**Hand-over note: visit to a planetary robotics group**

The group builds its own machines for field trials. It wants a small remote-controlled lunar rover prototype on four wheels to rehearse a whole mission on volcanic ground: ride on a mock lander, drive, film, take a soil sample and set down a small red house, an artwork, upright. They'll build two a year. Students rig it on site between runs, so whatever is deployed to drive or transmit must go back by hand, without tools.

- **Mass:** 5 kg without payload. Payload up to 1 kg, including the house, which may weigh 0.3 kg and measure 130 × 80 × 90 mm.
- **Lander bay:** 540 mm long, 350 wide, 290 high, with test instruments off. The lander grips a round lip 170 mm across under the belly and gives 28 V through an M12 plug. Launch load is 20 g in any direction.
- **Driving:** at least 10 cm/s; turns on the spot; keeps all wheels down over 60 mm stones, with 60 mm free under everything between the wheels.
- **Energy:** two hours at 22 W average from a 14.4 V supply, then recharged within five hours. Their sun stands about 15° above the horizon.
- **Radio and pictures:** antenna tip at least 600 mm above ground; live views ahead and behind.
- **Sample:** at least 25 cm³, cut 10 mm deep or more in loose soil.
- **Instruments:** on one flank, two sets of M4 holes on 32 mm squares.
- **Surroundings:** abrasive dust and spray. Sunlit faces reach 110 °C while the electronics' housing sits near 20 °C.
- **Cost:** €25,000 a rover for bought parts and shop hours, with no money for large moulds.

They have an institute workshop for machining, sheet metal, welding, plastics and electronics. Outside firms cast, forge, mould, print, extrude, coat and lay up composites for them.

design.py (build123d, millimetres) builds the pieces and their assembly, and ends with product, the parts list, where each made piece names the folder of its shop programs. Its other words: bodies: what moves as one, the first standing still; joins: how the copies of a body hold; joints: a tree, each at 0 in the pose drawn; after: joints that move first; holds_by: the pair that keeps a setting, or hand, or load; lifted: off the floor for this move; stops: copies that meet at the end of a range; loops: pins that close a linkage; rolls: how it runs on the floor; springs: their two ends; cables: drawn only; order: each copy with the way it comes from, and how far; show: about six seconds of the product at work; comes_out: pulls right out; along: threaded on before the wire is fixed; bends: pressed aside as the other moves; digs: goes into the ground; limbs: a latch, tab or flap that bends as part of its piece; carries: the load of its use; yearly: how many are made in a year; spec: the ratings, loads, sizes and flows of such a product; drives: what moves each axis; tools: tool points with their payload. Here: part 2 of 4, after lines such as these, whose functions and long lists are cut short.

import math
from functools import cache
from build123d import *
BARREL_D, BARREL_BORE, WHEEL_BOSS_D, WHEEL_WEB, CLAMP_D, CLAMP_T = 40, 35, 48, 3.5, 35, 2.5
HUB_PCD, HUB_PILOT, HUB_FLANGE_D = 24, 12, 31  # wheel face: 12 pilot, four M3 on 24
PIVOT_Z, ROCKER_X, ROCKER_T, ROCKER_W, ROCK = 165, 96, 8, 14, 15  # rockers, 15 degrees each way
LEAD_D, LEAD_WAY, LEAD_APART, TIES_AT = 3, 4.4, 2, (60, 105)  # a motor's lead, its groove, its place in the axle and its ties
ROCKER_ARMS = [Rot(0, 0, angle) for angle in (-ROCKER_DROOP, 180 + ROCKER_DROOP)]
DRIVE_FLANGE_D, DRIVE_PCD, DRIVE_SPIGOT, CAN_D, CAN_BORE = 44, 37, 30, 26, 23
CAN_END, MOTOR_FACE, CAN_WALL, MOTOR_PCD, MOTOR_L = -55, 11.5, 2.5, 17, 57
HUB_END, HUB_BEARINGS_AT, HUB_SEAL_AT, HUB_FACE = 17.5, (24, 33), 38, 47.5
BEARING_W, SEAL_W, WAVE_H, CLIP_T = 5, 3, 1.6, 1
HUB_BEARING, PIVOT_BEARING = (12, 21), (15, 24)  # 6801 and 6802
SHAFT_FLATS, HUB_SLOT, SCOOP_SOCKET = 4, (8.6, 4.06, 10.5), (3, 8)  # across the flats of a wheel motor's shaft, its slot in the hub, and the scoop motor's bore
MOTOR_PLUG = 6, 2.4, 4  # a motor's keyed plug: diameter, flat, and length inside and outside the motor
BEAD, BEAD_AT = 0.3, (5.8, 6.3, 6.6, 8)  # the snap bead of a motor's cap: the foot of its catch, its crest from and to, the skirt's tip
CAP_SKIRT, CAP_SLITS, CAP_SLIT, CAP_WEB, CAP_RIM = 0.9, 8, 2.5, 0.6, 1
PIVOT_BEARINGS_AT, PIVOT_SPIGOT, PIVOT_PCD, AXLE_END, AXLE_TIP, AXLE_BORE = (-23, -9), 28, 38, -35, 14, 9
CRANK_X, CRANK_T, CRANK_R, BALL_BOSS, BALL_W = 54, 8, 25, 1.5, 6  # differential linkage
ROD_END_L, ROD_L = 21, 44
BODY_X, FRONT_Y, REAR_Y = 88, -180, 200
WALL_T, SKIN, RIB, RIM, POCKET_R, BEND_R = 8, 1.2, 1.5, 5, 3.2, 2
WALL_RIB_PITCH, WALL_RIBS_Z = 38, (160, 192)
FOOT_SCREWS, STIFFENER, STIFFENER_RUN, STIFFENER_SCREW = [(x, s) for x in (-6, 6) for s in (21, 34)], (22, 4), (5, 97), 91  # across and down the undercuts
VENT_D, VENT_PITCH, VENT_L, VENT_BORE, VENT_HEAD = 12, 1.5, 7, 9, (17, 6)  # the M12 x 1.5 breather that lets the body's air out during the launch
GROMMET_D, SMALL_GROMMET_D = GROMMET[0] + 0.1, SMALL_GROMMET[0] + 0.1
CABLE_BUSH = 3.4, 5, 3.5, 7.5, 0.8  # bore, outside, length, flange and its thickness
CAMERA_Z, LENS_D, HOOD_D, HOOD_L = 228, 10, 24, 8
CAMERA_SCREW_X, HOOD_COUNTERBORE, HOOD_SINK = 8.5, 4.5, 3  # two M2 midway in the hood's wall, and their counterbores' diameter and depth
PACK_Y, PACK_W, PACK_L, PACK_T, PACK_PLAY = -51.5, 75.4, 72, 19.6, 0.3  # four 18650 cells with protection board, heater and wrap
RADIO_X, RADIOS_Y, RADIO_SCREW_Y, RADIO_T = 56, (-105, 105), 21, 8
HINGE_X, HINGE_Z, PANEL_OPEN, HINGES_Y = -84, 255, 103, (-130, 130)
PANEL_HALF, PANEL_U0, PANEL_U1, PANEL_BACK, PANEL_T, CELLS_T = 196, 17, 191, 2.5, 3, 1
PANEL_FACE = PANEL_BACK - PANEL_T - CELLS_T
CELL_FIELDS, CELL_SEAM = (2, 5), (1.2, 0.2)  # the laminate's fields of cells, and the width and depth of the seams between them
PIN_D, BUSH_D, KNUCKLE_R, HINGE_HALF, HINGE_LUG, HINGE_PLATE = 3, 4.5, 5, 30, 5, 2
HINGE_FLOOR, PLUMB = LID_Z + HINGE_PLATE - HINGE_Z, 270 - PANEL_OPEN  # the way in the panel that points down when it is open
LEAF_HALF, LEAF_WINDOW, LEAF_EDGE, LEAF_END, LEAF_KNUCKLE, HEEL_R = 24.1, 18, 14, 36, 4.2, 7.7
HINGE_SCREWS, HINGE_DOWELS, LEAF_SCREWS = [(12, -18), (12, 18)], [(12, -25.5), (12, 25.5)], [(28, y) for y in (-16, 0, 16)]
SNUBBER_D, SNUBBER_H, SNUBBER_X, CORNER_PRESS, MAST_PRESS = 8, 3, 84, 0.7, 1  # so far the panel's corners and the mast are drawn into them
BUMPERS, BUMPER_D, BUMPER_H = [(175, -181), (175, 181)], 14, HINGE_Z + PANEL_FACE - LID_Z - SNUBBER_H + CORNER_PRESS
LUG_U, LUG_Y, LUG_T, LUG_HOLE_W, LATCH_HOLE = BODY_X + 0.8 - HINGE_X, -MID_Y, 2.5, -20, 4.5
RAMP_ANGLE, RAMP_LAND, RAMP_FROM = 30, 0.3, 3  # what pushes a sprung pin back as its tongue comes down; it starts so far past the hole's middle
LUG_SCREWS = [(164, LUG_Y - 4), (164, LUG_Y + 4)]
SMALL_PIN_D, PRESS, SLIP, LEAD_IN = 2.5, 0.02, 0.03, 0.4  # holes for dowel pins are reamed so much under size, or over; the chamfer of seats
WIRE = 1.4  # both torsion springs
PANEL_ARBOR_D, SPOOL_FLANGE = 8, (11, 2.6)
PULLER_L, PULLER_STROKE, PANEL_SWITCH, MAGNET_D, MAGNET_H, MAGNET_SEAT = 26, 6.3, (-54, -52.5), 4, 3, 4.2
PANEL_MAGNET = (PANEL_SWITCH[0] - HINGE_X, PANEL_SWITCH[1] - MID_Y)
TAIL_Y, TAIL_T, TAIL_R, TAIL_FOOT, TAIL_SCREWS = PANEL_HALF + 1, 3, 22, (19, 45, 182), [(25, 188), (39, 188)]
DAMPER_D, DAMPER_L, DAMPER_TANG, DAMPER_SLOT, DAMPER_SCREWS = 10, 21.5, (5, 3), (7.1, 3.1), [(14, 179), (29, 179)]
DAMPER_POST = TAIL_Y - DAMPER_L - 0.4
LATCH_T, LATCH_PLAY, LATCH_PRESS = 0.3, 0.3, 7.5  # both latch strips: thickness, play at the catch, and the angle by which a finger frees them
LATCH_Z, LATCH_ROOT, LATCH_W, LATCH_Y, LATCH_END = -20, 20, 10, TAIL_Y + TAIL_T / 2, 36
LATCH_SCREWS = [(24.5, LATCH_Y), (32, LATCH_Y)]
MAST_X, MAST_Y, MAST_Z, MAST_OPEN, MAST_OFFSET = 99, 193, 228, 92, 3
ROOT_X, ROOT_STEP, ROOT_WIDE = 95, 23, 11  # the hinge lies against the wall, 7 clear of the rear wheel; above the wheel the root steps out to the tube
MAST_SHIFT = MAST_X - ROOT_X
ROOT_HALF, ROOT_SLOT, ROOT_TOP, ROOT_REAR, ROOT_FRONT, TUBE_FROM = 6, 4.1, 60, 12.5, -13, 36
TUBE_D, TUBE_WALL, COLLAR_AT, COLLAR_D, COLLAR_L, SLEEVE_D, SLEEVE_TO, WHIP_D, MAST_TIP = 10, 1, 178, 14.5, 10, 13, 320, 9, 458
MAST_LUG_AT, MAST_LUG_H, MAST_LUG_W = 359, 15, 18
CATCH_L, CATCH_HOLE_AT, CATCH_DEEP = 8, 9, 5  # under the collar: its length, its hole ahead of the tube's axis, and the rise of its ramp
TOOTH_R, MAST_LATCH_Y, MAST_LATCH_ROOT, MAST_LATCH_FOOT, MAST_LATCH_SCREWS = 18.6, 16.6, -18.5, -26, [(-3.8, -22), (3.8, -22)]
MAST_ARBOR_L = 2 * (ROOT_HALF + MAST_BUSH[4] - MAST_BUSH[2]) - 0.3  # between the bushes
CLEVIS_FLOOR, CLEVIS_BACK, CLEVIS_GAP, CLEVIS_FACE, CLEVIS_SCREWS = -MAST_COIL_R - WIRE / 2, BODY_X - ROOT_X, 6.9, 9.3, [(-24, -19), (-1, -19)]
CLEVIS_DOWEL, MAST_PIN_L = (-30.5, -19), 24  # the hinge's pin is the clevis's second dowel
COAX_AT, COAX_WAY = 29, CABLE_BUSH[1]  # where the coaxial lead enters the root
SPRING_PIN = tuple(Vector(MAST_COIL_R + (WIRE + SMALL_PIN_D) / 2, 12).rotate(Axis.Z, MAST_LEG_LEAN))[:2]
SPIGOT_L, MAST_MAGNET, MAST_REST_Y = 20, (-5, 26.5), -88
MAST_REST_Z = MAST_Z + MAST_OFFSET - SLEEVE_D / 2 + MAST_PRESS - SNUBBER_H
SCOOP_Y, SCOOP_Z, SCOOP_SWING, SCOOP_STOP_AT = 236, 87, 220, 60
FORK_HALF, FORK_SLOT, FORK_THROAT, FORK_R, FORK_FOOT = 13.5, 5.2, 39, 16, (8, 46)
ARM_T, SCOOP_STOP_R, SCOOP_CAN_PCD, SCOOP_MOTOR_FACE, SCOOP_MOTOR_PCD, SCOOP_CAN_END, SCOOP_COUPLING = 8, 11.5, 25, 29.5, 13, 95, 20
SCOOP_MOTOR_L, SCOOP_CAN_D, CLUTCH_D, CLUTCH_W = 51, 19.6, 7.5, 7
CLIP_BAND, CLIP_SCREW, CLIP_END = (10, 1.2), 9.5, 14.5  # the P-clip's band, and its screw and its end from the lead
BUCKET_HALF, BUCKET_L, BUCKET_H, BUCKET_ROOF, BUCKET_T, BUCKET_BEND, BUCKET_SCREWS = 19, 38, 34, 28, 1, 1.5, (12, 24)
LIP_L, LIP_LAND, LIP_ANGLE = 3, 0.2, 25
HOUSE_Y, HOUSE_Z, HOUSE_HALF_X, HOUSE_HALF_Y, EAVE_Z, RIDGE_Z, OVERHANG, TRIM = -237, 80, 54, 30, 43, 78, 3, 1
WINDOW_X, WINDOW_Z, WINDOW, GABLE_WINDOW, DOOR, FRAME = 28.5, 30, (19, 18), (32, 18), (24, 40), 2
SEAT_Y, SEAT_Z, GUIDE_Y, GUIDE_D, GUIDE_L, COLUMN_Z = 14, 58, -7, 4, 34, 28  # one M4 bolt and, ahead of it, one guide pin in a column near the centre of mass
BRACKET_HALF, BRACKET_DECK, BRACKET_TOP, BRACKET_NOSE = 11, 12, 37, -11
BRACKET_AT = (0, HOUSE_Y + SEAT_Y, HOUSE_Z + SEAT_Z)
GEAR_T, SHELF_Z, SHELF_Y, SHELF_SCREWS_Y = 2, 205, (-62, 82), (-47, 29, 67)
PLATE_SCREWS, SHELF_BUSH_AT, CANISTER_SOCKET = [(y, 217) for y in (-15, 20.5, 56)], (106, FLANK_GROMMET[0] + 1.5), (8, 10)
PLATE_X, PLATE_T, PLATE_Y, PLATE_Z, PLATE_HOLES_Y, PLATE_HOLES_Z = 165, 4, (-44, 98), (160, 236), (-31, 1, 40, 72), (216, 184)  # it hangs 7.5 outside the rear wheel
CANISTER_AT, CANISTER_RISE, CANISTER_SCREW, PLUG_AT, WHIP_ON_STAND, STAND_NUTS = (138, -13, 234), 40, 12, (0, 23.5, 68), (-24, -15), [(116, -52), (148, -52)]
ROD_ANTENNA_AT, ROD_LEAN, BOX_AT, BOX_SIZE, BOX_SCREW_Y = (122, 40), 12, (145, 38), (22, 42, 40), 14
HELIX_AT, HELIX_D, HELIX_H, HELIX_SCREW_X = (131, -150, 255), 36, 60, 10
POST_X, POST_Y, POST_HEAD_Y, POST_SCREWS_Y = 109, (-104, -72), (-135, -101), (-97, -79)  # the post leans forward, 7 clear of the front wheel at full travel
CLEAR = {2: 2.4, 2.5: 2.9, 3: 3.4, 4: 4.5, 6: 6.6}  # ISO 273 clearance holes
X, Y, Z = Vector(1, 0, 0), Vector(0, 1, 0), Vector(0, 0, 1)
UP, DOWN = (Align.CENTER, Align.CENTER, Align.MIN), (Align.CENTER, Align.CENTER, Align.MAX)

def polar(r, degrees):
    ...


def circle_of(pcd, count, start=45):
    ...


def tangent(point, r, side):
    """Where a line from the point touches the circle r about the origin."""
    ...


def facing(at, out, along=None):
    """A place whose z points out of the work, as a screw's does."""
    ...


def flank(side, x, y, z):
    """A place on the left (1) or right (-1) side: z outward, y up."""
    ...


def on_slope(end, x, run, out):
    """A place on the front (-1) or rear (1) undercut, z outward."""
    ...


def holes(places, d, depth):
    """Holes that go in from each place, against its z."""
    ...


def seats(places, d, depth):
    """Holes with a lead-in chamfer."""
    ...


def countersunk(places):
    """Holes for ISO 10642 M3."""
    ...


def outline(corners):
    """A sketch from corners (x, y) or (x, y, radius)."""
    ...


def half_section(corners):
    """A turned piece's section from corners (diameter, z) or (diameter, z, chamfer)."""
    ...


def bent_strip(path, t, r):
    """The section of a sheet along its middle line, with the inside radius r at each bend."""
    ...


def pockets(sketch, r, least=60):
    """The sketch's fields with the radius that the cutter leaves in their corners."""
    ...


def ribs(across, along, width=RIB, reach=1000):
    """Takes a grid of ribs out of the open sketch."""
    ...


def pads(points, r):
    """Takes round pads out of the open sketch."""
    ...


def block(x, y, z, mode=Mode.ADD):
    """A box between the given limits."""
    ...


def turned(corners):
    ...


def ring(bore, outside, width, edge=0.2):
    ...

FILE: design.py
def make_hub():
    """The two flats of the gearhead's shaft float in its slot, 1.3 clear at both ends, so the shaft takes a pure torque and no wheel load. Origin: that of the drive housing"""
    d, end, groove, tip = HUB_BEARING[0], HUB_END, HUB_BEARINGS_AT[0], HUB_FACE + WHEEL_WEB + CLAMP_T
    (long, wide, depth), mouth = HUB_SLOT, SHAFT_FLATS + 1.5
    with BuildPart() as hub:
        revolve(half_section([(0, end + mouth / 2), (mouth, end), (d - 0.03, end, 0.5), (d - 0.03, groove - 1.1), (11.5, groove - 1.1), (11.5, groove), (d, groove), (d, HUB_SEAL_AT), (14, HUB_SEAL_AT, 0.3),
                              (14, HUB_FACE - 5), (HUB_FLANGE_D, HUB_FACE - 5, 0.3), (HUB_FLANGE_D, HUB_FACE, 0.3), (HUB_PILOT - 0.05, HUB_FACE), (HUB_PILOT - 0.05, tip, 0.5), (0, tip)]), Axis.Z)  # DIN 471 groove
        holes([(*p, HUB_FACE) for p in circle_of(HUB_PCD, 4)], 3, 5)
        with BuildSketch(Plane.XY.offset(end)):
            SlotOverall(long, wide)
        extrude(amount=depth, mode=Mode.SUBTRACT)
    return hub.part


def make_hub_spacer():
    return ring(HUB_BEARING[0] + 0.1, 14.4, HUB_BEARINGS_AT[1] - HUB_BEARINGS_AT[0] - BEARING_W)


def bead_groove(bore, mouth, inward):
    """The corners of the groove that takes a cap's bead, from the can's mouth inward."""
    near, far, root = mouth + inward * BEAD_AT[0], mouth + inward * (BEAD_AT[-1] - 0.4), bore + 2 * BEAD + 0.1
    return [(bore, near), (root, near), (root, far), (bore, far)]


def make_motor_can():
    """Origin: that of the drive housing"""
    front, flange = MOTOR_FACE + CAN_WALL, -ROCKER_T
    with BuildPart() as can:
        revolve(half_section([(CAN_BORE, CAN_END, 0.3), (CAN_D, CAN_END, 0.3), (CAN_D, flange - 2.5), (DRIVE_FLANGE_D, flange - 2.5, 0.3), (DRIVE_FLANGE_D, flange, 0.3), (CAN_D - 0.04, flange),
                              (CAN_D - 0.04, front, 0.5), (10, front), (10, MOTOR_FACE), (CAN_BORE, MOTOR_FACE), *bead_groove(CAN_BORE, CAN_END, 1)[::-1]]), Axis.Z)
        holes([(*p, flange) for p in circle_of(DRIVE_PCD, 4)], CLEAR[3], 2.5)
        holes([(*p, front) for p in circle_of(MOTOR_PCD, 3, 30)], CLEAR[2], CAN_WALL)  # face of a 22 mm gearhead
    return can.part


def cap(bore, outside, hole=0):
    """Its slit skirt snaps into a motor can; its rim stands proud, and it is levered out by that over the sloping catch"""
    (foot, near, far, tip), skirt, crest, rim = BEAD_AT, bore - 0.1, bore + 2 * BEAD, outside + 2 * CAP_RIM
    hollow = skirt - 2 * CAP_SKIRT
    with BuildPart() as piece:
        revolve(half_section([(hole, -SKIN), (rim, -SKIN, 0.3), (rim, 0), (skirt, 0), (skirt, foot), (crest, near), (crest, far), (bore - 0.4, tip), (hollow, tip), (hollow, 0), (hole, 0)]), Axis.Z)
        with Locations((0, 0, CAP_WEB)):
            with PolarLocations(bore / 2, CAP_SLITS, 180 / CAP_SLITS):
                Box(4, CAP_SLIT, tip, align=UP, mode=Mode.SUBTRACT)
    return piece.part


def make_motor_cap():
    return cap(CAN_BORE, CAN_D, SMALL_GROMMET_D)


# ================================================================ solar panel
def panel_sheet(top, thickness, through):
    with BuildSketch(Plane.XY.offset(top), mode=Mode.PRIVATE) as sheet:
        with Locations(((PANEL_U0 + PANEL_U1) / 2, 0)):
            RectangleRounded(PANEL_U1 - PANEL_U0, 2 * PANEL_HALF, 3)
        pads(BUMPERS + LUG_SCREWS, CLEAR[3] / 2)
        pads([(u, y + v) for y in HINGES_Y for u, v in LEAF_SCREWS] + TAIL_SCREWS, through / 2)
    return extrude(sheet.sketch, amount=-thickness)


def make_panel_frame():
    """Origin: on the hinge line."""
    span, length = PANEL_U1 - PANEL_U0 - 12, 2 * PANEL_HALF - 12
    with BuildSketch() as fields:
        with Locations(((PANEL_U0 + PANEL_U1) / 2, 0)):
            Rectangle(span, length)
        ribs([PANEL_U0 + 6 + span * k / 3 for k in (1, 2)], [length * (k / 7 - 0.5) for k in range(1, 7)], 4)
        with Locations(*[(PANEL_U0, y) for y in HINGES_Y]):
            Rectangle(2 * (LEAF_END - PANEL_U0), 2 * LEAF_HALF, mode=Mode.SUBTRACT)
        with Locations(TAIL_FOOT[1:]):
            Rectangle(TAIL_FOOT[1], PANEL_HALF, align=(Align.MAX, Align.MIN), mode=Mode.SUBTRACT)
        with Locations((PANEL_U1, LUG_Y - 5)):
            RectangleRounded(66, 30, 4, mode=Mode.SUBTRACT)
        pads([(PANEL_U1, s * PANEL_HALF) for s in (1, -1)], 29)
        with Locations(PANEL_MAGNET):
            SlotOverall(20, 10, mode=Mode.SUBTRACT)
    with BuildPart() as frame:
        panel_sheet(PANEL_BACK, PANEL_T, 3)
        with BuildSketch(Plane.XY.offset(PANEL_BACK)):
            add(pockets(fields.sketch, 4))
        extrude(amount=-PANEL_T, mode=Mode.SUBTRACT)
        holes([(*PANEL_MAGNET, PANEL_BACK)], MAGNET_SEAT, PANEL_T)
    return frame.part


def make_solar_laminate():
    """Its backing is aluminium, like the frame, so the panel stays flat as it warms"""
    (rows, columns), (width, deep), span, length = CELL_FIELDS, CELL_SEAM, PANEL_U1 - PANEL_U0, 2 * PANEL_HALF
    with BuildPart() as laminate:
        panel_sheet(PANEL_BACK - PANEL_T, CELLS_T, CLEAR[3])
        with BuildSketch(Plane.XY.offset(PANEL_FACE)):
            with Locations(((PANEL_U0 + PANEL_U1) / 2, 0)):
                with GridLocations(span / rows, 0, rows - 1, 1):
                    Rectangle(width, length)
                with GridLocations(0, length / columns, 1, columns - 1):
                    Rectangle(span, width)
        extrude(amount=deep, mode=Mode.SUBTRACT)
    return laminate.part


def make_hinge_base():
    """Origin: the middle of the pin. The plate's edge, plumb under the pin, is the open panel's stop."""
    with BuildPart() as base:
        with BuildSketch(Plane.XY.offset(HINGE_FLOOR)):
            add(outline([(0, -HINGE_HALF), (PANEL_U0 - 0.5, -HINGE_HALF, 1.5), (PANEL_U0 - 0.5, HINGE_HALF, 1.5), (0, HINGE_HALF)]))
            pads(HINGE_SCREWS, CLEAR[3] / 2)
            pads(HINGE_DOWELS, (PIN_D + SLIP) / 2)
        extrude(amount=-HINGE_PLATE)
        with BuildSketch(Plane.XZ.offset(HINGE_HALF), Plane.XZ.offset(HINGE_LUG - HINGE_HALF)):
            Circle(KNUCKLE_R)
            Rectangle(2 * KNUCKLE_R, KNUCKLE_R, align=(Align.CENTER, Align.MAX))
            Rectangle(KNUCKLE_R, -HINGE_FLOOR, align=(Align.MIN, Align.MAX))
            Circle((PIN_D - PRESS) / 2, mode=Mode.SUBTRACT)
        extrude(amount=-HINGE_LUG)
    return base.part


def make_hinge_leaf():
    """Origin: the middle of the pin. Its heel lands on the base's edge when the panel is open."""
    throat, heel = polar(LEAF_KNUCKLE + 0.2, PLUMB), polar(HEEL_R, PLUMB)
    step = (PANEL_U0 - 0.5, -KNUCKLE_R / 2)
    with BuildPart() as leaf:
        with BuildSketch(Plane.XZ):
            add(outline([(-math.sqrt(HEEL_R ** 2 - KNUCKLE_R ** 2), KNUCKLE_R), heel, (*throat, 1.6), tangent(throat, LEAF_KNUCKLE, 1), tangent(step, LEAF_KNUCKLE, -1), step, (step[0], PANEL_BACK),
                         (LEAF_END, PANEL_BACK), (LEAF_END, KNUCKLE_R)]))
            Circle(LEAF_KNUCKLE)
        extrude(amount=LEAF_HALF, both=True)
        seats([facing((0, s * LEAF_HALF, 0), s * Y) for s in ENDS], BUSH_D, LEAF_HALF)
        with BuildSketch():
            with Locations((LEAF_EDGE, 0)):
                RectangleRounded(40, 2 * LEAF_WINDOW, POCKET_R, align=(Align.MAX, Align.CENTER))
        extrude(amount=10, both=True, mode=Mode.SUBTRACT)
        block((0, PANEL_U0), (-LEAF_WINDOW, LEAF_WINDOW), (-10, PANEL_BACK), Mode.SUBTRACT)
        countersunk([(*p, KNUCKLE_R) for p in LEAF_SCREWS])
    return leaf.part


def make_panel_tail():
    """Turns the damper; as the panel opens, its tooth presses the latch down and drops into the window. Origin: that of the panel"""
    start, end, front = TAIL_FOOT
    with BuildPart() as tail:
        with BuildSketch(Plane.XZ.offset(-TAIL_Y)):
            add(outline([(end, KNUCKLE_R), (0, KNUCKLE_R, 10), (*polar(TAIL_R - 7, PLUMB), 6), polar(TAIL_R, PLUMB), polar(TAIL_R - 1, PLUMB + 11), (0, -KNUCKLE_R, 10), (end, 0, 2)]))
            SlotOverall(*DAMPER_SLOT, mode=Mode.SUBTRACT)
        extrude(amount=-TAIL_T)
        block((start, end), (front, TAIL_Y), (PANEL_BACK, KNUCKLE_R))
        countersunk([(*p, KNUCKLE_R) for p in TAIL_SCREWS])
    return tail.part


def make_damper_bracket():
    """Holds the damper's tang on the hinge line and, behind the rear wall, the latch. Origin: on the hinge line"""
    front, post, near, far = DAMPER_POST - TAIL_T, 5.5, LATCH_Y - LATCH_W / 2, LATCH_Y + LATCH_W / 2
    with BuildPart() as bracket:
        with BuildSketch(Plane.XY.offset(HINGE_FLOOR)):
            add(outline([(-post, front), (LATCH_END, front, 3), (LATCH_END, far), (LATCH_ROOT, far), (LATCH_ROOT, near - 4, 8), (-post, DAMPER_POST + 2)]))
            pads(DAMPER_SCREWS, CLEAR[3] / 2)
        extrude(amount=-HINGE_PLATE)
        block((-post, post), (front, DAMPER_POST), (HINGE_FLOOR, KNUCKLE_R - 1))
        with BuildSketch(Plane.XZ.offset(-DAMPER_POST)):
            SlotOverall(*DAMPER_SLOT)
        extrude(amount=TAIL_T, mode=Mode.SUBTRACT)
        block((LATCH_ROOT, LATCH_END), (near, far), (LATCH_Z, HINGE_FLOOR))
        holes([facing((*p, LATCH_Z), -Z) for p in LATCH_SCREWS], 3, 8)
    return bracket.part


def make_panel_latch():
    """A flat spring whose window holds the open panel's tail; a finger presses its tip down to stow. Origin: on the hinge line"""
    with BuildPart() as latch:
        with BuildSketch(Plane.XY.offset(LATCH_Z)):
            with Locations((LATCH_END, LATCH_Y)):
                RectangleRounded(LATCH_END + 14, LATCH_W, 2, align=(Align.MAX, Align.CENTER))
            with Locations((-LATCH_PLAY, LATCH_Y)):
                RectangleRounded(7.5, TAIL_T + 1.6, 0.5, align=(Align.MIN, Align.CENTER), mode=Mode.SUBTRACT)
            pads(LATCH_SCREWS, CLEAR[3] / 2)
        extrude(amount=-LATCH_T)
    return latch.part


def spring_path(r, pitch, angle, legs):
    """A torsion spring's wire: leg, right-hand coils about z, leg."""
    high = pitch * angle / 360
    coil = Edge.make_helix(pitch, high, r, center=(0, 0, -high / 2))
    out = Vector(*polar(1, angle + 90))
    return [Edge.make_spline([coil @ 0 - Y * legs[0], coil @ 0], [Y, coil % 0]), coil, Edge.make_spline([coil @ 1, coil @ 1 + out * legs[1]], [coil % 1, out])]


def torsion_spring(r, pitch, angle, legs):
    first, coil, last = spring_path(r, pitch, angle, legs)
    count = math.ceil(angle / 180)
    with BuildPart() as spring:
        with BuildSketch(Plane(first @ 0, z_dir=first % 0)):
            Circle(WIRE / 2)
        sweep(path=Wire([first, *[coil.trim(k / count, (k + 1) / count) for k in range(count)], last]))
    return spring.part


def make_panel_spring():
    return torsion_spring(*PANEL_COIL)


def make_panel_arbor():
    """Two of these, tip to tip, make the spool that centres a spring. Origin: in the flange's outer face."""
    (flange, t), long = SPOOL_FLANGE, LEAF_WINDOW - 0.3
    return turned([(PIN_D + 0.2, 0, 0.3), (flange, 0, 0.3), (flange, t), (PANEL_ARBOR_D, t), (PANEL_ARBOR_D, long, 0.3), (PIN_D + 0.2, long, 0.3)])


def make_panel_bumper():
    return turned([(3, 0), (BUMPER_D, 0), (BUMPER_D, BUMPER_H, 0.5), (3, BUMPER_H)])


def ramp_run(rise):
    return rise / math.tan(math.radians(RAMP_ANGLE))


def make_latch_lug():
    """Its ramp pushes the puller's sprung pin back, and the pin then holds the stowed panel by its hole. Origin: on the panel's face, at the root of its tongue.

    Hard anodised under a PTFE dry film, so that the pin slides out under the snubbers' preload.
    """
    reach = LUG_HOLE_W - PANEL_FACE
    tip = reach - RAMP_FROM - ramp_run(LUG_T - RAMP_LAND)
    with BuildPart() as lug:
        block((LUG_SCREWS[0][0] - LUG_U - 4.5, LUG_T), (-8, 8), (-4, 0))
        with BuildSketch(Plane.YZ):
            add(outline([(-8, -4), (-4, tip, 1.5), (4, tip, 1.5), (8, -4)]))
            pads([(0, reach)], LATCH_HOLE / 2)
        extrude(amount=LUG_T)
        with BuildSketch(Plane.XZ):
            add(outline([(0, reach - RAMP_FROM), (0, tip), (LUG_T - RAMP_LAND, tip)]))
        extrude(amount=8, both=True, mode=Mode.SUBTRACT)
        holes([(u - LUG_U, y - LUG_Y) for u, y in LUG_SCREWS], 3, 4)
    return lug.part


# ================================================================ mast
def make_mast_clevis():
    """The side wall is its inner cheek, and its rear flange carries the latch. Origin: on the pin, in the middle of the root"""
    under, front, rear, flange = CLEVIS_FLOOR - 3, -18, MAST_LATCH_Y, MAST_LATCH_Y - 5
    shoulders, toe = ((rear, CLEVIS_FLOOR), (front, CLEVIS_FLOOR)), CLEVIS_DOWEL[0] - 4
    with BuildPart() as clevis:
        with BuildSketch(Plane.YZ.offset(CLEVIS_BACK)):
            add(outline([(front, under), (flange, under, POCKET_R), (flange, MAST_LATCH_FOOT), (rear, MAST_LATCH_FOOT), shoulders[0], tangent(shoulders[0], 6, 1), tangent(shoulders[1], 6, -1), shoulders[1]]))
            Circle(6)
            Circle((PIN_D + SLIP) / 2, mode=Mode.SUBTRACT)
        extrude(amount=CLEVIS_FACE - CLEVIS_BACK)
        block((CLEVIS_BACK, CLEVIS_GAP), (front, rear), (CLEVIS_FLOOR, 10), Mode.SUBTRACT)
        with BuildSketch(Plane.YZ.offset(CLEVIS_BACK)):
            add(outline([shoulders[1], (front - 4, under, 4), (toe, under, 3), (toe, MAST_LATCH_FOOT + 2, 3), (flange, MAST_LATCH_FOOT), (flange, under)]))
            pads(CLEVIS_SCREWS, CLEAR[3] / 2)
            pads([CLEVIS_DOWEL], (PIN_D + SLIP) / 2)
        extrude(amount=3)
        holes([facing((x, rear, z), Y) for x, z in MAST_LATCH_SCREWS], 3, rear - flange)
    return clevis.part


def make_mast_latch():
    """A flat spring whose head snaps over the root's two teeth as the mast comes upright; a finger pulls it back to stow. Origin: that of the clevis"""
    head, stem = ROOT_HALF + 1, ROOT_SLOT - 0.8
    side = [(head, MAST_LATCH_FOOT, 1.5), (head, MAST_LATCH_ROOT, 1), (stem, MAST_LATCH_ROOT + 4, 2), (stem, LATCH_PLAY, 0.5), (head, LATCH_PLAY, 0.5), (head, 14, 3)]
    with BuildPart() as latch:
        with BuildSketch(Plane.XZ.offset(-MAST_LATCH_Y)):
            add(outline(side + [(-x, *rest) for x, *rest in side[::-1]]))
            pads(MAST_LATCH_SCREWS, CLEAR[3] / 2)
        extrude(amount=-LATCH_T)
    return latch.part


def make_mast_root():
    """Origin: the middle of the pin. When the mast stands, its heel lands on the clevis and its teeth lie under the latch."""
    lean = MAST_OPEN - 90
    c, s = polar(1, lean)
    boss = -CLEVIS_FLOOR - 0.5
    heel = [(y, (CLEVIS_FLOOR + y * s) / c) for y in (5, ROOT_REAR)]
    tooth = [polar(TOOTH_R - 0.4, lean - 8), polar(TOOTH_R, lean), (*polar(ROOT_REAR / c, lean), 2.2)]
    with BuildPart() as root:
        with BuildSketch(Plane.YZ):
            add(outline([*heel, *tooth, (ROOT_REAR, ROOT_TOP, 2), (ROOT_FRONT, ROOT_TOP, 2), (ROOT_FRONT, COAX_AT - 4.5), (-boss, COAX_AT - 9, 5), (-boss, 0), tangent(heel[0], boss, -1)]))
            Circle(boss)
            Circle(BUSH_D / 2, mode=Mode.SUBTRACT)
            pads([SPRING_PIN], (SMALL_PIN_D - PRESS) / 2)
            with Locations((-7.5, 46)):
                SlotOverall(20, 5, rotation=90, mode=Mode.SUBTRACT)
        extrude(amount=ROOT_WIDE, both=True)
        block((-ROOT_WIDE, -ROOT_HALF), (-TOOTH_R, TOOTH_R), (-TOOTH_R, ROOT_TOP), Mode.SUBTRACT)
        block((ROOT_HALF, ROOT_WIDE), (-TOOTH_R, TOOTH_R), (-TOOTH_R, ROOT_STEP), Mode.SUBTRACT)
        with BuildSketch(Plane.XZ):
            RectangleRounded(2 * ROOT_SLOT, 42, POCKET_R)  # room for the spring
        extrude(amount=20, both=True, mode=Mode.SUBTRACT)
        holes([(MAST_SHIFT, MAST_OFFSET, ROOT_TOP)], TUBE_D + 0.1, ROOT_TOP - TUBE_FROM)
        with Locations((MAST_SHIFT, MAST_OFFSET, TUBE_FROM)):
            Cone(0, (TUBE_D + 0.1) / 2, 3, align=DOWN, mode=Mode.SUBTRACT)  # the drill's point
        holes([(MAST_SHIFT, MAST_OFFSET, ROOT_TOP)], COAX_WAY, ROOT_TOP - COAX_AT + 4)
        holes([facing((MAST_SHIFT, ROOT_FRONT, COAX_AT), -Y)], COAX_WAY, MAST_OFFSET - ROOT_FRONT)
        holes([flank(-1, ROOT_HALF, *MAST_MAGNET)], MAGNET_SEAT, MAGNET_H)
    return root.part


def make_mast_spring():
    return torsion_spring(*MAST_COIL)


def make_mast_arbor():
    return ring(PIN_D + 0.2, 17, MAST_ARBOR_L, 0.3)


def make_mast_tube():
    with BuildPart() as tube:
        with BuildSketch():
            Circle(TUBE_D / 2)
            Circle(TUBE_D / 2 - TUBE_WALL, mode=Mode.SUBTRACT)
        extrude(amount=COLLAR_AT - TUBE_FROM)
    return tube.part


def make_mast_catch():
    """Its ramp pushes the puller's sprung pin back, and the pin then holds the stowed mast by its hole; it is glued on the tube with the pin in. Origin: on the mast's axis."""
    r, face, knee = COLLAR_D / 2, LUG_U + HINGE_X - MAST_X, -CATCH_HOLE_AT - RAMP_FROM
    tip, back = (face + CATCH_DEEP + 2, knee - ramp_run(CATCH_DEEP)), (face, 0)
    with BuildPart() as catch:
        with BuildSketch():
            add(outline([(*back, 3), (face, knee), (face + CATCH_DEEP, tip[1]), tip, tangent(tip, r, 1), tangent(back, r, -1)]))
            Circle(r)
        extrude(amount=CATCH_L)
        seats([FLIP], TUBE_D + 0.1, CATCH_L)
        holes([facing((face, -CATCH_HOLE_AT, CATCH_L / 2), -X)], LATCH_HOLE, r - face)
    return catch.part


def make_mast_collar():
    low, high = TUBE_D - 2 * TUBE_WALL - 0.1, TUBE_D - 0.1
    return turned([(5.5, -SPIGOT_L), (low, -SPIGOT_L, 0.4), (low, 0), (COLLAR_D, 0, 0.5), (COLLAR_D, COLLAR_L, 0.5), (high, COLLAR_L), (high, COLLAR_L + SPIGOT_L, 0.4), (5.5, COLLAR_L + SPIGOT_L)])


def make_mast_sleeve():
    with BuildPart() as sleeve:
        with BuildSketch():
            Circle(SLEEVE_D / 2)
            Circle(TUBE_D / 2, mode=Mode.SUBTRACT)
        extrude(amount=SLEEVE_TO - COLLAR_AT - COLLAR_L)
    return sleeve.part


def make_mast_lug():
    """The grip by which a hand folds the mast. Origin: on the mast's axis."""
    with BuildPart() as lug:
        with BuildSketch():
            SlotCenterPoint((0, -15), (0, 0), MAST_LUG_W)
        extrude(amount=MAST_LUG_H)
        chamfer(lug.edges().filter_by(Plane.XY), 1.2)
        holes([(0, 0, MAST_LUG_H)], WHIP_D + 0.2, MAST_LUG_H)
    return lug.part


# ================================================================ scoop
def foot(end, run, origin, out=SKIN):
    """A point on an undercut's outer face, as y and z from a piece's origin."""
    point = on_slope(end, 0, run, out).position - Vector(origin)
    return point.Y, point.Z


def make_scoop_fork():
    """Origin: the middle of the axle."""
    origin = (0, SCOOP_Y, SCOOP_Z)
    elbow, waist = (-14, 45, 20), (-28, 42, 12)  # well above the stowed arm, so that no stone wedges between them
    with BuildPart() as fork:
        with BuildSketch(Plane.YZ):
            add(outline([foot(1, FORK_FOOT[0], origin), foot(1, FORK_FOOT[1], origin), foot(1, FORK_FOOT[1], origin, 4), waist, tangent(waist, FORK_R, 1), tangent(elbow, FORK_R, -1), elbow]))
            Circle(FORK_R)
            add(outline([(*foot(1, FORK_FOOT[0] + 5, origin, 11), 3.2), (*foot(1, FORK_FOOT[1] - 9, origin, 11), 3.2), (-36, 52, 3.2), (-24, 52, 3.2)]), mode=Mode.SUBTRACT)
            Circle(4, mode=Mode.SUBTRACT)
            pads([polar(SCOOP_STOP_R, SCOOP_STOP_AT)], (PIN_D - PRESS) / 2)
        extrude(amount=FORK_HALF, both=True)
        with BuildSketch(Plane.XZ):
            RectangleRounded(2 * FORK_SLOT, 2 * FORK_THROAT, 4.2)
        extrude(amount=40, both=True, mode=Mode.SUBTRACT)
        holes([flank(1, FORK_HALF, 0, 0)], 19, 1)
        seats([flank(1, FORK_HALF - 1, 0, 0)], 11, 2.3)  # seat of the lip seal
        holes([flank(1, FORK_HALF, y, z) for y, z in circle_of(SCOOP_CAN_PCD, 3, 0)], 2.5, FORK_HALF - FORK_SLOT)
        holes([Pos(origin).inverse() * LEAD_CLIP * Pos(CLIP_SCREW, 0)], 4, 10)
        holes([Pos(origin).inverse() * on_slope(1, x, run, 0) * Rot(180, 0, 0) for x, run in FOOT_SCREWS], 3, 8.5)
    return fork.part

def make_scoop_arm():
    """Origin: the middle of the axle. The flanks of its sector meet the stop pin at both ends of the swing; it sits on a tolerance ring, which slips before the gearhead is harmed."""
    boss, disc, pad = 7, SCOOP_STOP_R + 2.5, 7
    here = SCOOP.inverse() * BUCKET
    back = lambda behind, down: tuple((here * Pos(0, -behind, down)).position)[1:]
    with BuildPart() as arm:
        with BuildSketch(Plane.YZ) as shape:
            Circle(disc)
            for angle, side in ((SCOOP_STOP_AT, -1), (SCOOP_STOP_AT - SCOOP_SWING, 1)):
                with Locations(Rot(0, 0, angle) * Pos(0, -side * PIN_D / 2)):
                    Rectangle(3 * disc, 2 * disc, align=(Align.CENTER, Align.MIN if side > 0 else Align.MAX), mode=Mode.SUBTRACT)
            Circle(boss)
            add(outline([(0, -2), (0, boss), (*back(pad, BUCKET_H - 3), 20), (*back(pad, 5), 2), back(0, 5), back(0, BUCKET_H - 3)]))
            fillet(shape.vertices().filter_by(lambda v: abs(Vector(v).length - boss) < 0.1 or abs(Vector(v).length - disc) < 0.1 and v.X < 0 < v.Y), 2.2)
        extrude(amount=ARM_T / 2, both=True)
        seats([flank(1, ARM_T / 2, 0, 0)], CLUTCH_D, ARM_T)
        holes([here * facing((0, 0, z), Y) for z in BUCKET_SCREWS], 3, pad)
    return arm.part


def make_scoop_axle():
    """Origin: the middle of the fork; z toward the motor."""
    head, end = FORK_HALF - 0.5, SCOOP_COUPLING + 4
    bore, depth = SCOOP_SOCKET
    with BuildPart() as axle:
        revolve(half_section([(0, -12), (5.97, -12, 0.5), (5.97, head), (10, head, 0.3), (10, end, 0.3), (bore, end, 0.3), (bore, end - depth), (0, end - depth)]), Axis.Z)
        holes([facing((5, 0, SCOOP_COUPLING), X)], 3, 5)
    return axle.part


def make_scoop_can():
    """Origin: the middle of the fork; z outward."""
    wall, flange = SCOOP_MOTOR_FACE - CAN_WALL, FORK_HALF + 2.5
    with BuildPart() as can:
        revolve(half_section([(17.2, FORK_HALF - 0.9), (18.95, FORK_HALF - 0.9, 0.3), (18.95, FORK_HALF), (31, FORK_HALF, 0.3), (31, flange, 0.3), (SCOOP_CAN_D, flange), (SCOOP_CAN_D, SCOOP_CAN_END, 0.3), (17, SCOOP_CAN_END, 0.3),
                              *bead_groove(17, SCOOP_CAN_END, -1), (17, SCOOP_MOTOR_FACE), (7, SCOOP_MOTOR_FACE), (7, wall), (17.2, wall)]), Axis.Z)
        holes([(*p, flange) for p in circle_of(SCOOP_CAN_PCD, 3, 0)], CLEAR[2.5], 2.5)
        holes([(*p, SCOOP_MOTOR_FACE) for p in circle_of(SCOOP_MOTOR_PCD, 2, 90)], CLEAR[2], CAN_WALL)  # face of a 16 mm gearhead
        holes([facing((10, 0, SCOOP_COUPLING), X)], 2, 10)  # for the set screw's key; a plug shuts it
        holes([SCOOP_AXIS.inverse() * LEAD_BUSH], CABLE_BUSH[1], SCOOP_CAN_D / 2)
    return can.part


def make_scoop_cap():
    return cap(17, SCOOP_CAN_D)


def make_bucket():
    """Blade, back and roof in one strip. Origin: the heel, the outer corner of blade and back; y toward the lip, z into the bucket."""
    t = BUCKET_T
    with BuildPart() as bucket:
        with BuildSketch(Plane.YZ):
            add(bent_strip([(BUCKET_L, t / 2), (t / 2, t / 2), (t / 2, BUCKET_H - t / 2), (BUCKET_ROOF, BUCKET_H - t / 2)], t, BUCKET_BEND))
        extrude(amount=BUCKET_HALF, both=True)
        holes([facing((0, t, z), Y) for z in BUCKET_SCREWS], CLEAR[3], t)
        with BuildSketch(Plane.YZ):
            add(outline([(BUCKET_L, LIP_LAND), (BUCKET_L, t), (BUCKET_L - (t - LIP_LAND) / math.tan(math.radians(LIP_ANGLE)), t)]))  # the ground lip
        extrude(amount=BUCKET_HALF, both=True, mode=Mode.SUBTRACT)
    return bucket.part


def make_bucket_cheek():
    """TIG-welded to blade, back and roof in one seam, under argon, so that the bucket holds dust. Origin: the heel; x toward the lip."""
    turn, front = BUCKET_T + BUCKET_BEND, BUCKET_L - LIP_L
    with BuildPart() as cheek:
        with BuildSketch():
            add(outline([(0, 0, turn), (front, 0), (front, 9, 10), (BUCKET_ROOF, BUCKET_H), (0, BUCKET_H, turn)]))
        extrude(amount=BUCKET_T)
    return cheek.part


# ================================================================ house
def window(width, height, lights):
    """The panes of a window, between its frame and glazing bars."""
    w, h = (width - 2 * FRAME + 1.2) / lights, (height - 2 * FRAME + 1.2) / 2
    with GridLocations(w, h, lights, 2):
        RectangleRounded(w - 1.2, h - 1.2, 1.1)


def make_house():
    """Origin: the middle of its underside."""
    hx, hy, eave = HOUSE_HALF_X, HOUSE_HALF_Y, HOUSE_HALF_Y + OVERHANG
    under, inner, deep = RIDGE_Z - 5, hx - TRIM - 1.6, hy - TRIM - 1.6
    hollows = []  # stepped under the roof, round the guide's column and the bracket's seat
    for half, height, keep, front in ((deep, COLUMN_Z, 0, 0), (deep, 46, 5, 2), (23, 51, 5, 2), (18, 56, 16, -1), (9, 65, 16, -deep)):
        with BuildSketch() as room:
            Rectangle(2 * inner, 2 * half)
            if keep:
                with Locations((0, front)):
                    Rectangle(2 * keep, 2 * hy, align=(Align.CENTER, Align.MIN), mode=Mode.SUBTRACT)
        hollows += [(field, height) for field in pockets(room.sketch, 8.2)]
    with BuildPart() as house:
        block((-hx, hx), (-hy, hy), (0, EAVE_Z))
        with BuildSketch(Plane.YZ):
            add(outline([(-eave, EAVE_Z), (eave, EAVE_Z), (eave, RIDGE_Z - eave), (0, RIDGE_Z), (-eave, RIDGE_Z - eave)]))
        extrude(amount=hx + OVERHANG, both=True)
        gables = [Plane((s * hx, 0, 0), x_dir=s * Y, z_dir=s * X) for s in (1, -1)]
        with BuildSketch(*gables):
            add(outline([(EAVE_Z - under, EAVE_Z), (under - EAVE_Z, EAVE_Z), (0, under, 2.2)]))
        extrude(amount=OVERHANG, mode=Mode.SUBTRACT)  # under the bargeboards
        with BuildSketch(*gables):
            add(outline([(4 - hy, 3, 1.1), (hy - 4, 3, 1.1), (hy - 4, under - hy + 3, 1.1), (0, under - 1, 2.2), (4 - hy, under - hy + 3, 1.1)]))
            with Locations((0, WINDOW_Z - 2)):
                Rectangle(*GABLE_WINDOW, mode=Mode.SUBTRACT)
                window(*GABLE_WINDOW, 3)
        extrude(amount=-TRIM, mode=Mode.SUBTRACT)
        with BuildSketch(Plane.XZ.offset(hy)):
            jamb = DOOR[0] / 2
            add(outline([(4 - hx, 3, 1.1), (-jamb, 3, 1.1), (-jamb, DOOR[1]), (jamb, DOOR[1]), (jamb, 3, 1.1), (hx - 4, 3, 1.1), (hx - 4, EAVE_Z, 1.1), (4 - hx, EAVE_Z, 1.1)]))
            with Locations((-WINDOW_X, WINDOW_Z), (WINDOW_X, WINDOW_Z)):
                Rectangle(*WINDOW, mode=Mode.SUBTRACT)
                window(*WINDOW, 2)
            with Locations((0, DOOR[1] / 2)):
                RectangleRounded(DOOR[0] - 8, DOOR[1] - 6, 1.1)
        extrude(amount=-TRIM, mode=Mode.SUBTRACT)
        with BuildSketch(*[Plane((0, s * eave / 2, RIDGE_Z - eave / 2), x_dir=X, z_dir=(0, s, 1)) for s in (1, -1)]):
            with GridLocations(8, 0, 13, 1):
                SlotOverall(41, 2.4, rotation=90)  # the roof's tile grooves, from ridge to eaves
        extrude(amount=-0.5, mode=Mode.SUBTRACT)
        for field, height in hollows:
            extrude(field, amount=height, dir=Z, mode=Mode.SUBTRACT)
        with BuildSketch(Plane.XY.offset(SEAT_Z)):
            with Locations((0, SEAT_Y + BRACKET_NOSE - 1)):
                RectangleRounded(2 * BRACKET_HALF + 6, 30, POCKET_R, align=(Align.CENTER, Align.MIN))  # the bracket's seat
        extrude(amount=RIDGE_Z, mode=Mode.SUBTRACT)
        holes([(0, SEAT_Y, SEAT_Z)], 4, 13)
        seats([(0, SEAT_Y + GUIDE_Y, SEAT_Z)], GUIDE_D + 0.3, SEAT_Z)
    return house.part


def make_house_bracket():
    """Origin: on the house's seat, in line with the bolt"""
    top, low = foot(-1, 12, BRACKET_AT), foot(-1, 42, BRACKET_AT)
    with BuildPart() as bracket:
        with BuildSketch(Plane.YZ):
            add(outline([(BRACKET_NOSE, 0), (16, 0, 10), foot(-1, 42, BRACKET_AT, 4), low, top, (top[0] - 4, BRACKET_TOP), (21, BRACKET_TOP, 3), (9, BRACKET_DECK, 4.2), (BRACKET_NOSE, BRACKET_DECK)]))
            add(outline([(9.5, 4, 3.2), (*foot(-1, 33, BRACKET_AT, 11.5), 3.2), (*foot(-1, 5, BRACKET_AT, 11.5), 3.2), (23.5, BRACKET_TOP - 3, 3.2)]), mode=Mode.SUBTRACT)
        extrude(amount=BRACKET_HALF, both=True)
        holes([(0, 0, BRACKET_DECK)], 6, BRACKET_DECK)
        holes([(0, GUIDE_Y, BRACKET_DECK)], 3, BRACKET_DECK)
        holes([Pos(BRACKET_AT).inverse() * on_slope(-1, x, run, 0) * Rot(180, 0, 0) for x, run in FOOT_SCREWS], 3, 7.7)
    return bracket.part


def make_guide_pin():
    """Keeps the house upright as it drops: 30 of guide, 5 from the centre of mass, can't lock"""
    with BuildPart() as pin:
        revolve(half_section([(0, -GUIDE_L), (2, -GUIDE_L), (GUIDE_D, 4 - GUIDE_L), (GUIDE_D, 0), (2.3, 0), (2.3, 1.5), (3, 1.5), (3, 6, 0.4), (0, 6)]), Axis.Z)
        holes([facing((GUIDE_D / 2, 0, -10), X)], 1.5, GUIDE_D)  # for a tommy bar
    return pin.part


# ================================================================ test gear on the left flank
def make_shelf():
    """Origin: on its top, at the side wall."""
    h, out = GEAR_T / 2, PLATE_X - BODY_X
    top = lambda points: [(x - BODY_X, y) for x, y in points]
    with BuildPart() as shelf:
        with BuildSketch(Plane.XZ.offset(-SHELF_Y[0])):
            add(bent_strip([(h, -20), (h, -h), (out - h, -h), (out - h, 19)], GEAR_T, BEND_R))
        extrude(amount=SHELF_Y[0] - SHELF_Y[1])
        holes([flank(1, GEAR_T, y, WALL_RIBS_Z[1] - SHELF_Z) for y in SHELF_SCREWS_Y], CLEAR[3], GEAR_T)
        holes([flank(1, out, y, PLATE_HOLES_Z[0] - SHELF_Z) for y in PLATE_HOLES_Y], CLEAR[4], GEAR_T)  # room for the tips of a payload's screws
        holes([flank(1, out, y, z - SHELF_Z) for y, z in PLATE_SCREWS], 4.2, GEAR_T)  # for clinch nuts
        holes(top([SHELF_BUSH_AT]), 6, GEAR_T)
        holes(top(STAND_NUTS + BOX_SCREWS), CLEAR[3], GEAR_T)
        holes(top([ROD_ANTENNA_AT]), CLEAR[6], GEAR_T)
    return shelf.part


def make_payload_plate():
    """Two 32 mm square patterns of M4. Origin: on its inner face, below the rockers' axis at its lower edge."""
    high = PLATE_Z[1] - PLATE_Z[0]
    with BuildPart() as plate:
        with BuildSketch():
            add(outline([(PLATE_Y[0], 0, 2), (PLATE_Y[1], 0, 2), (PLATE_Y[1], high, 20), (PLATE_Y[0], high, 14)]))
            pads([(y, z - PLATE_Z[0]) for y in PLATE_HOLES_Y for z in PLATE_HOLES_Z], 2)
        extrude(amount=PLATE_T)
        countersunk([(y, z - PLATE_Z[0], PLATE_T) for y, z in PLATE_SCREWS])  # its own screws leave both patterns free
    return plate.part


def make_instrument_stand():
    """Origin: the canister's seat; the leg lies square to the canister."""
    c, s = polar(1, CANISTER_RISE)
    h, here = GEAR_T / 2, Pos(CANISTER_AT).inverse()
    sole = SHELF_Z + h - CANISTER_AT[2]
    leg = lambda run: (h * c + run * s, -h * s + run * c)
    corner = leg((sole + h * s) / c)
    with BuildPart() as stand:
        with BuildSketch(Plane.YZ.offset(-31)):
            add(bent_strip([(corner[0] - 25, sole), corner, leg(19)], GEAR_T, BEND_R))
        extrude(amount=49.5)
        holes([here * CANISTER * Pos(side * CANISTER_SCREW, 0) for side in (1, -1)], CLEAR[3], GEAR_T)
        holes([here * CANISTER * Pos(WHIP_ON_STAND)], CLEAR[6], GEAR_T)
        holes([here * CANISTER], CANISTER_SOCKET[0] + 2, GEAR_T)  # the canister's socket comes through
        holes([here * Pos(x, y, SHELF_Z + GEAR_T) for x, y in STAND_NUTS], 4.2, GEAR_T)  # for clinch nuts
    return stand.part


def make_antenna_post():
    """Steps out under the stowed mast, whose snubber it carries, and leans forward over the front wheel. Origin: the antenna's seat."""
    h, (x, y, z), r = GEAR_T / 2, HELIX_AT, HELIX_D / 2
    wall, post, step = BODY_X + h - x, POST_X - x, MAST_REST_Z - h - z
    (front, rear), (head_front, head_rear) = [v - y for v in POST_Y], [v - y for v in POST_HEAD_Y]
    sole, low, high, edge = WALL_RIBS_Z[1] - 7 - z, step + h + BEND_R + 1, -GEAR_T - BEND_R - 1, post + h + BEND_R + 1
    with BuildPart() as piece:
        with BuildSketch(Plane.XZ.offset(-head_front)):
            add(bent_strip([(wall, sole), (wall, step), (post, step), (post, -h), (edge, -h)], GEAR_T, BEND_R))
        extrude(amount=head_front - rear)
        with BuildSketch(Plane.YZ):
            add(outline([(front, sole), (front, low), (head_front, high), (head_front, sole)]))
            add(outline([(rear, low), (rear, 0), (head_rear, 0), (head_rear, high)]))
        extrude(amount=wall - h, mode=Mode.SUBTRACT)
        with BuildSketch():
            add(outline([(edge, head_rear), (edge, -r, r - 2), (r, -r, r - 1), (r, 12, 10), (-6, head_rear, 10)]))
        extrude(amount=-GEAR_T)
        holes([(s * HELIX_SCREW_X, 0) for s in (1, -1)], CLEAR[3], GEAR_T)
        holes([flank(1, wall + h, v - y, WALL_RIBS_Z[1] - z) for v in POST_SCREWS_Y], CLEAR[3], GEAR_T)
    return piece.part


# ================================================================ bought parts, to their outside sizes
HEADS = {"ISO4762": {2: (3.8, 2), 2.5: (4.5, 2.5), 3: (5.5, 3), 4: (7, 4)}, "ISO7380": {3: (5.7, 1.65), 4: (7.6, 2.2)}, "ISO10642": {3: (6.72, 1.86)}}
KEYS = {2: 1.5, 2.5: 2, 3: 2, 4: 2.5}


@cache
def make_screw(name):
    standard, size = name.split()
    d, length = map(float, size[1:].split("x"))
    shank = [(0, -length), (d, -length, 0.12 * d)]
    with BuildPart() as screw:
        if standard == "ISO4026":
            revolve(half_section([*shank, (d, 0), (0, 0)]), Axis.Z)
            top, key = 0, d / 2
        else:
            head, high = HEADS[standard][d]
            top, key = 0 if standard == "ISO10642" else high, KEYS[d]
            crown = {"ISO4762": [(d, 0), (head, 0), (head, high, 0.08 * d)], "ISO10642": [(d, -high), (head, 0)],
                     "ISO7380": [(d, 0), (head, 0), (head, 0.15 * high), (0.85 * head, 0.6 * high), (0.55 * head, high)]}[standard]
            revolve(half_section([*shank, *crown, (0, top)]), Axis.Z)
        with BuildSketch(Plane.XY.offset(top)):
            RegularPolygon(key / 2, 6, major_radius=False)
        extrude(amount=-0.39 * d, mode=Mode.SUBTRACT)
    return screw.part


def make_nut(d, flats, high):
    with BuildPart() as nut:
        with BuildSketch():
            RegularPolygon(flats / 2, 6, major_radius=False)
            Circle(d / 2, mode=Mode.SUBTRACT)
        extrude(amount=high)
    return nut.part


def make_dowel(d, length):
    return turned([(0, 0), (d, 0, d / 10), (d, length, d / 10), (0, length)])


def make_bearing_rings(bore, outside):
    return ring(bore, bore + 2.9, BEARING_W), ring(bore + 3, outside, BEARING_W, 0.3)


def make_bush(bore, outside, length, flange, t):
    return turned([(bore, t - length), (outside, t - length, 0.3), (outside, 0), (flange, 0), (flange, t), (bore, t, 0.2)])


def make_vent():
    head, high = VENT_HEAD
    return turned([(VENT_BORE, -VENT_L), (VENT_D, -VENT_L, 0.8), (VENT_D, 0), (head, 0), (head, high, 1), (0, high), (0, high - 2), (VENT_BORE, high - 2)])


def make_lip_seal(shaft, seat, width):
    return turned([(shaft, 0), (seat + 0.1, 0, 0.3), (seat + 0.1, width, 0.2), (seat - 1.6, width), (seat - 1.6, 0.8), (shaft + 1.2, 0.8), (shaft + 1.2, width - 0.5), (shaft, width - 0.5)])


def make_circlip(groove, width, lug):
    """A DIN 471 ring if lug is positive, a DIN 472 ring if it is negative."""
    r, out = groove / 2, math.copysign(1, lug)
    with BuildPart() as clip:
        with BuildSketch():
            Circle(max(r, r + out * width))
            Circle(min(r, r + out * width), mode=Mode.SUBTRACT)
            with Locations(*[polar(r + lug / 2 + out * 0.05, -90 + s * 26) for s in (1, -1)]):
                Circle(abs(lug) / 2 - 0.1)
                Circle(0.8, mode=Mode.SUBTRACT)
            Rectangle(3, 2 * r, align=(Align.CENTER, Align.MAX), mode=Mode.SUBTRACT)
        extrude(amount=CLIP_T)
    return clip.part


def make_wave_spring():
    t = 0.4
    wave = lambda r: Edge.make_spline([(*polar(r, a), (WAVE_H - t) / 2 * (1 + math.cos(math.radians(4 * a)))) for a in range(0, 360, 9)], periodic=True)
    with BuildPart() as spring:
        extrude(Face.make_surface_from_curves(wave(9.2), wave(10.35)), amount=t, dir=Z)
    return spring.part


def make_motor_plug(head=MOTOR_PLUG[2]):
    """Origin: the motor's rear face; z away from it."""
    d, flat, long = MOTOR_PLUG
    with BuildPart() as plug:
        revolve(half_section([(0, -long), (d, -long, 0.4), (d, 0), (d + 2, 0), (d + 2, head, 0.8), (0, head)]), Axis.Z)
        block((flat, d), (-d, d), (-long, 0), Mode.SUBTRACT)
    return plug.part


def make_gearmotor(d, gearhead, length, pilot, shaft, reach, face_holes, flats):
    """Case, with the socket in its rear face, and output shaft; flats gives each flat's place across the shaft. Origin: the gearhead's face."""
    plug, key, deep = MOTOR_PLUG
    with BuildPart() as case:
        revolve(half_section([(0, -length), (d - 2 * (d > 20), -length, 0.5), (d - 2 * (d > 20), -gearhead - 0.5), (d - 0.6, -gearhead - 0.4), (d, -gearhead), (d, 0, 0.3), (pilot - 0.05, 0), (pilot - 0.05, 2),
                              (shaft + 0.06, 2), (shaft + 0.06, -8), (0, -8)]), Axis.Z)
        holes(face_holes, 2, 4.5)
        with BuildSketch(Plane.XY.offset(-length)):
            Circle(plug / 2)
            with Locations((key, 0)):
                Rectangle(plug, plug, align=(Align.MIN, Align.CENTER), mode=Mode.SUBTRACT)
        extrude(amount=deep, mode=Mode.SUBTRACT)
    with BuildPart() as output:
        revolve(half_section([(0, -7.9), (shaft - 0.02, -7.9), (shaft - 0.02, reach, 0.3), (0, reach)]), Axis.Z)
        for flat in flats:
            block((-shaft, shaft), (flat, math.copysign(shaft, flat)), (4, reach), Mode.SUBTRACT)
    return case.part, output.part


def make_rod_end():
    """Eye and ball of an M3 rod end. The ball's bore lies along y, the shank down z."""
    with BuildPart() as eye:
        Cylinder(6, 4.5, rotation=(90, 0, 0))
        with Locations((0, 0, -ROD_END_L)):
            Cylinder(3.25, ROD_END_L - 5, align=UP)
        with BuildSketch(Plane.XY.offset(-ROD_END_L)):
            RegularPolygon(3.5, 6, major_radius=False)
        extrude(amount=3)
        holes([facing((0, 0, -ROD_END_L), -Z)], 3, 10)
        Sphere(4, mode=Mode.SUBTRACT)
    with BuildPart() as ball:
        Sphere(3.97)
        Box(8, BALL_W, 8, mode=Mode.INTERSECT)
        Cylinder(1.5, BALL_W, rotation=(90, 0, 0), mode=Mode.SUBTRACT)
    return eye.part, ball.part


def make_pin_puller(nose=WALL_T - 0.3):
    """Body and pin, the pin out. Origin: the shoulder behind its M6 nose."""
    back, head = -14, PULLER_STROKE - 12
    body = turned([(0, -PULLER_L), (12, -PULLER_L, 0.5), (12, 0, 0.5), (6, 0), (6, nose, 0.4), (3.06, nose), (3.06, head), (6.1, head), (6.1, back), (0, back)])
    return body, turned([(0, head - 2), (6, head - 2), (6, head), (PIN_D, head), (PIN_D, nose - 0.7 + PULLER_STROKE, 0.5), (0, nose - 0.7 + PULLER_STROKE)])


def make_damper():
    """Case with its tang, and shaft with its two flats. Origin: the case's face; z along the shaft."""
    (d, flats), long = DAMPER_TANG, TAIL_T
    with BuildSketch() as tang:
        Circle(d / 2)
        Rectangle(d, flats, mode=Mode.INTERSECT)
    with BuildPart() as case:
        revolve(half_section([(0, -DAMPER_L), (DAMPER_D, -DAMPER_L, 0.4), (DAMPER_D, 0, 0.4), (d + 0.06, 0), (d + 0.06, -8), (0, -8)]), Axis.Z)
        extrude(Pos(0, 0, -DAMPER_L) * tang.sketch, amount=-long)
    with BuildPart() as shaft:
        Cylinder(d / 2, 7.9, align=DOWN)
        extrude(tang.sketch, amount=long)
    return case.part, shaft.part


def make_panel_socket(d):
    return turned([(0, -12), (d, -12, 0.4), (d, 0), (d + 5, 0), (d + 5, 2), (d + 2, 2), (d + 2, 7, 0.4), (d - 2, 7), (d - 2, 1), (0, 1)])


def make_box(size, r):
    """Stands on z = 0."""
    with BuildPart() as box:
        with BuildSketch():
            RectangleRounded(*size[:2], r)
        extrude(amount=size[2])
    return box.part


def make_tie_mount():
    with BuildPart() as mount:
        add(make_box((12.5, 12.5, 1), 1.5))
        block((-3, 3), (-3, 3), (1, 3.5))
        block((-3, 3), (-1.5, 1.5), (1, 2.4), Mode.SUBTRACT)
    return mount.part


def make_release():
    """The shape-memory collar with the bolt's head, and the stub that leaves with the house; the notch lies at the bracket's face, so the stub slides in nothing. Origin: the house's seat."""
    deck = BRACKET_DECK
    collar = turned([(0, 1), (6, 1, 0.3), (6, deck), (11, deck, 0.3), (11, deck + 12, 0.5), (7, deck + 12), (7, deck + 16, 0.4), (0, deck + 16)])
    return collar, turned([(0, -10), (4, -10, 0.4), (4, 0), (2.6, 1), (0, 1)])


def make_camera():
    with BuildPart() as camera:
        block((-12, 12), (-12, 12), (-14, 0))
        revolve(half_section([(0, 0), (LENS_D, 0), (LENS_D, HOOD_L), (LENS_D - 3, HOOD_L + 0.7), (0, HOOD_L + 1)]), Axis.Z)
        holes([(s * CAMERA_SCREW_X, 0) for s in (1, -1)], 2, 5.5)
    return camera.part


def make_radio():
    with BuildPart() as radio:
        with BuildSketch():
            RectangleRounded(30, 2 * RADIO_SCREW_Y + 8, 2)
            pads([(0, s * RADIO_SCREW_Y) for s in (1, -1)], 1.6)
        extrude(amount=RADIO_T)
    return radio.part


def make_snubber():
    return turned([(0, 0), (SNUBBER_D, 0), (SNUBBER_D, SNUBBER_H, 0.3), (0, SNUBBER_H)])


def make_battery():
    with BuildPart() as pack:
        with BuildSketch(Plane.XZ):
            SlotOverall(PACK_W, PACK_T)
        extrude(amount=PACK_L / 2, both=True)
    return pack.part


def make_grommet(neck, bore, flange, t):
    return turned([(bore, -SKIN - t, 0.3), (flange, -SKIN - t, t / 2), (flange, -SKIN), (neck, -SKIN), (neck, 0), (flange, 0), (flange, t, t / 2), (bore, t, 0.3)])


def make_axle_bung():
    """Shuts a rocker's hollow axle and grips both its leads."""
    with BuildPart() as bung:
        revolve(half_section([(0, -5), (AXLE_BORE + 0.5, -5, 0.6), (AXLE_BORE + 0.5, 0), (12, 0), (12, 0.8), (0, 0.8)]), Axis.Z)
        holes([arm * Pos(LEAD_APART, 0, 0.8) for arm in ROCKER_ARMS], LEAD_D, 6)
    return bung.part


def make_cable_tie():
    """Drawn round a rocker's arm, which lies along x."""
    with BuildPart() as tie:
        with BuildSketch(Plane.YZ):
            RectangleRounded(ROCKER_W + 2, ROCKER_T + 2, 1)
            Rectangle(ROCKER_W, ROCKER_T, mode=Mode.SUBTRACT)
        extrude(amount=1.25, both=True)
        block((-2.35, 2.35), (-2.5, 2.5), (-ROCKER_T / 2 - 3.6, -ROCKER_T / 2))
    return tie.part


def make_can_tie():
    """Drawn round the scoop's can, which lies along z, and its lead, which lies toward x."""
    r, lead, t = SCOOP_CAN_D / 2, LEAD_D / 2 + 0.1, 1
    with BuildSketch() as bundle:
        Circle(r)
        with Locations((r + lead, 0)):
            Circle(lead)
        make_hull()
    with BuildPart() as tie:
        with BuildSketch():
            add(offset(bundle.sketch, t, mode=Mode.PRIVATE))
            add(bundle.sketch, mode=Mode.SUBTRACT)
        extrude(amount=1.25, both=True)
        block((-2.5, 2.5), (r, r + 3.6), (-2.35, 2.35))
    return tie.part


def make_lead_clip():
    """A P-clip. Origin: on its seat, under the lead, which lies along y."""
    (wide, t), bend = CLIP_BAND, 1.6
    r, upper = (LEAD_D + t) / 2, 1.5 * t + 0.2
    fall = math.asin((r + t / 2 - upper - bend) / (r + bend))
    knee = (r + bend) * math.cos(fall)
    with BuildPart() as clip:
        with BuildLine(Plane.XZ) as path:
            Line((CLIP_END, t / 2), (0, t / 2))
            CenterArc((0, r + t / 2), r, -90, -270 - math.degrees(fall))
            CenterArc((knee, upper + bend), bend, 180 - math.degrees(fall), 90 + math.degrees(fall))
            Line((knee, upper), (CLIP_END, upper))
        with BuildSketch(Plane((CLIP_END, 0, t / 2), x_dir=Y, z_dir=-X)):
            Rectangle(wide, t)
        sweep(path=path.line)
        holes([(CLIP_SCREW, 0, 2 * upper)], 4.4, 2 * upper)
        fillet(clip.edges().filter_by(Axis.Z).group_by(Axis.X)[-1], 0.4 * wide)
    return clip.part


def make_mast_whip():
    knee = MAST_LUG_AT + MAST_LUG_H + 2 - SLEEVE_TO
    return turned([(0, -12), (TUBE_D - 0.1, -12, 0.4), (TUBE_D - 0.1, 0), (SLEEVE_D - 1, 0), (WHIP_D, 3), (WHIP_D, knee), (6, knee + 3), (4, MAST_TIP - SLEEVE_TO, 1), (0, MAST_TIP - SLEEVE_TO)])


def make_rod_antenna():
    with BuildPart() as antenna:
        revolve(half_section([(0, -7), (6, -7, 0.4), (6, 0), (15, 0), (15, 16), (0, 16)]), Axis.Z)
        with Locations(Pos(0, 0, 14) * Rot(ROD_LEAN, 0, 0)):
            Cylinder(9.5, 131, align=UP)
        fillet(antenna.edges().filter_by(GeomType.CIRCLE).sort_by(Axis.Z)[-1], 2)
    return antenna.part


def make_helix_antenna():
    with BuildPart() as antenna:
        Cylinder(HELIX_D / 2, HELIX_H, align=UP)
        fillet(antenna.edges().sort_by(Axis.Z)[-1], 2.5)
        holes([facing((s * HELIX_SCREW_X, 0, 0), -Z) for s in (1, -1)], 3, 6)
    return antenna.part


def make_canister():
    socket, long = CANISTER_SOCKET  # for power and data
    with BuildPart() as canister:
        revolve(half_section([(0, -long), (socket, -long, 0.5), (socket, 0), (41, 0, 1), (41, 42), (35, 48), (35, 88, 2), (0, 88)]), Axis.Z)
        holes([facing((s * CANISTER_SCREW, 0, 0), -Z) for s in (1, -1)], 3, 6)
        block((-6, 6), (15, PLUG_AT[1] + 6), (PLUG_AT[2] - 12, PLUG_AT[2]))  # the antenna's socket
        holes([PLUG_AT], 6, 8)
    return canister.part
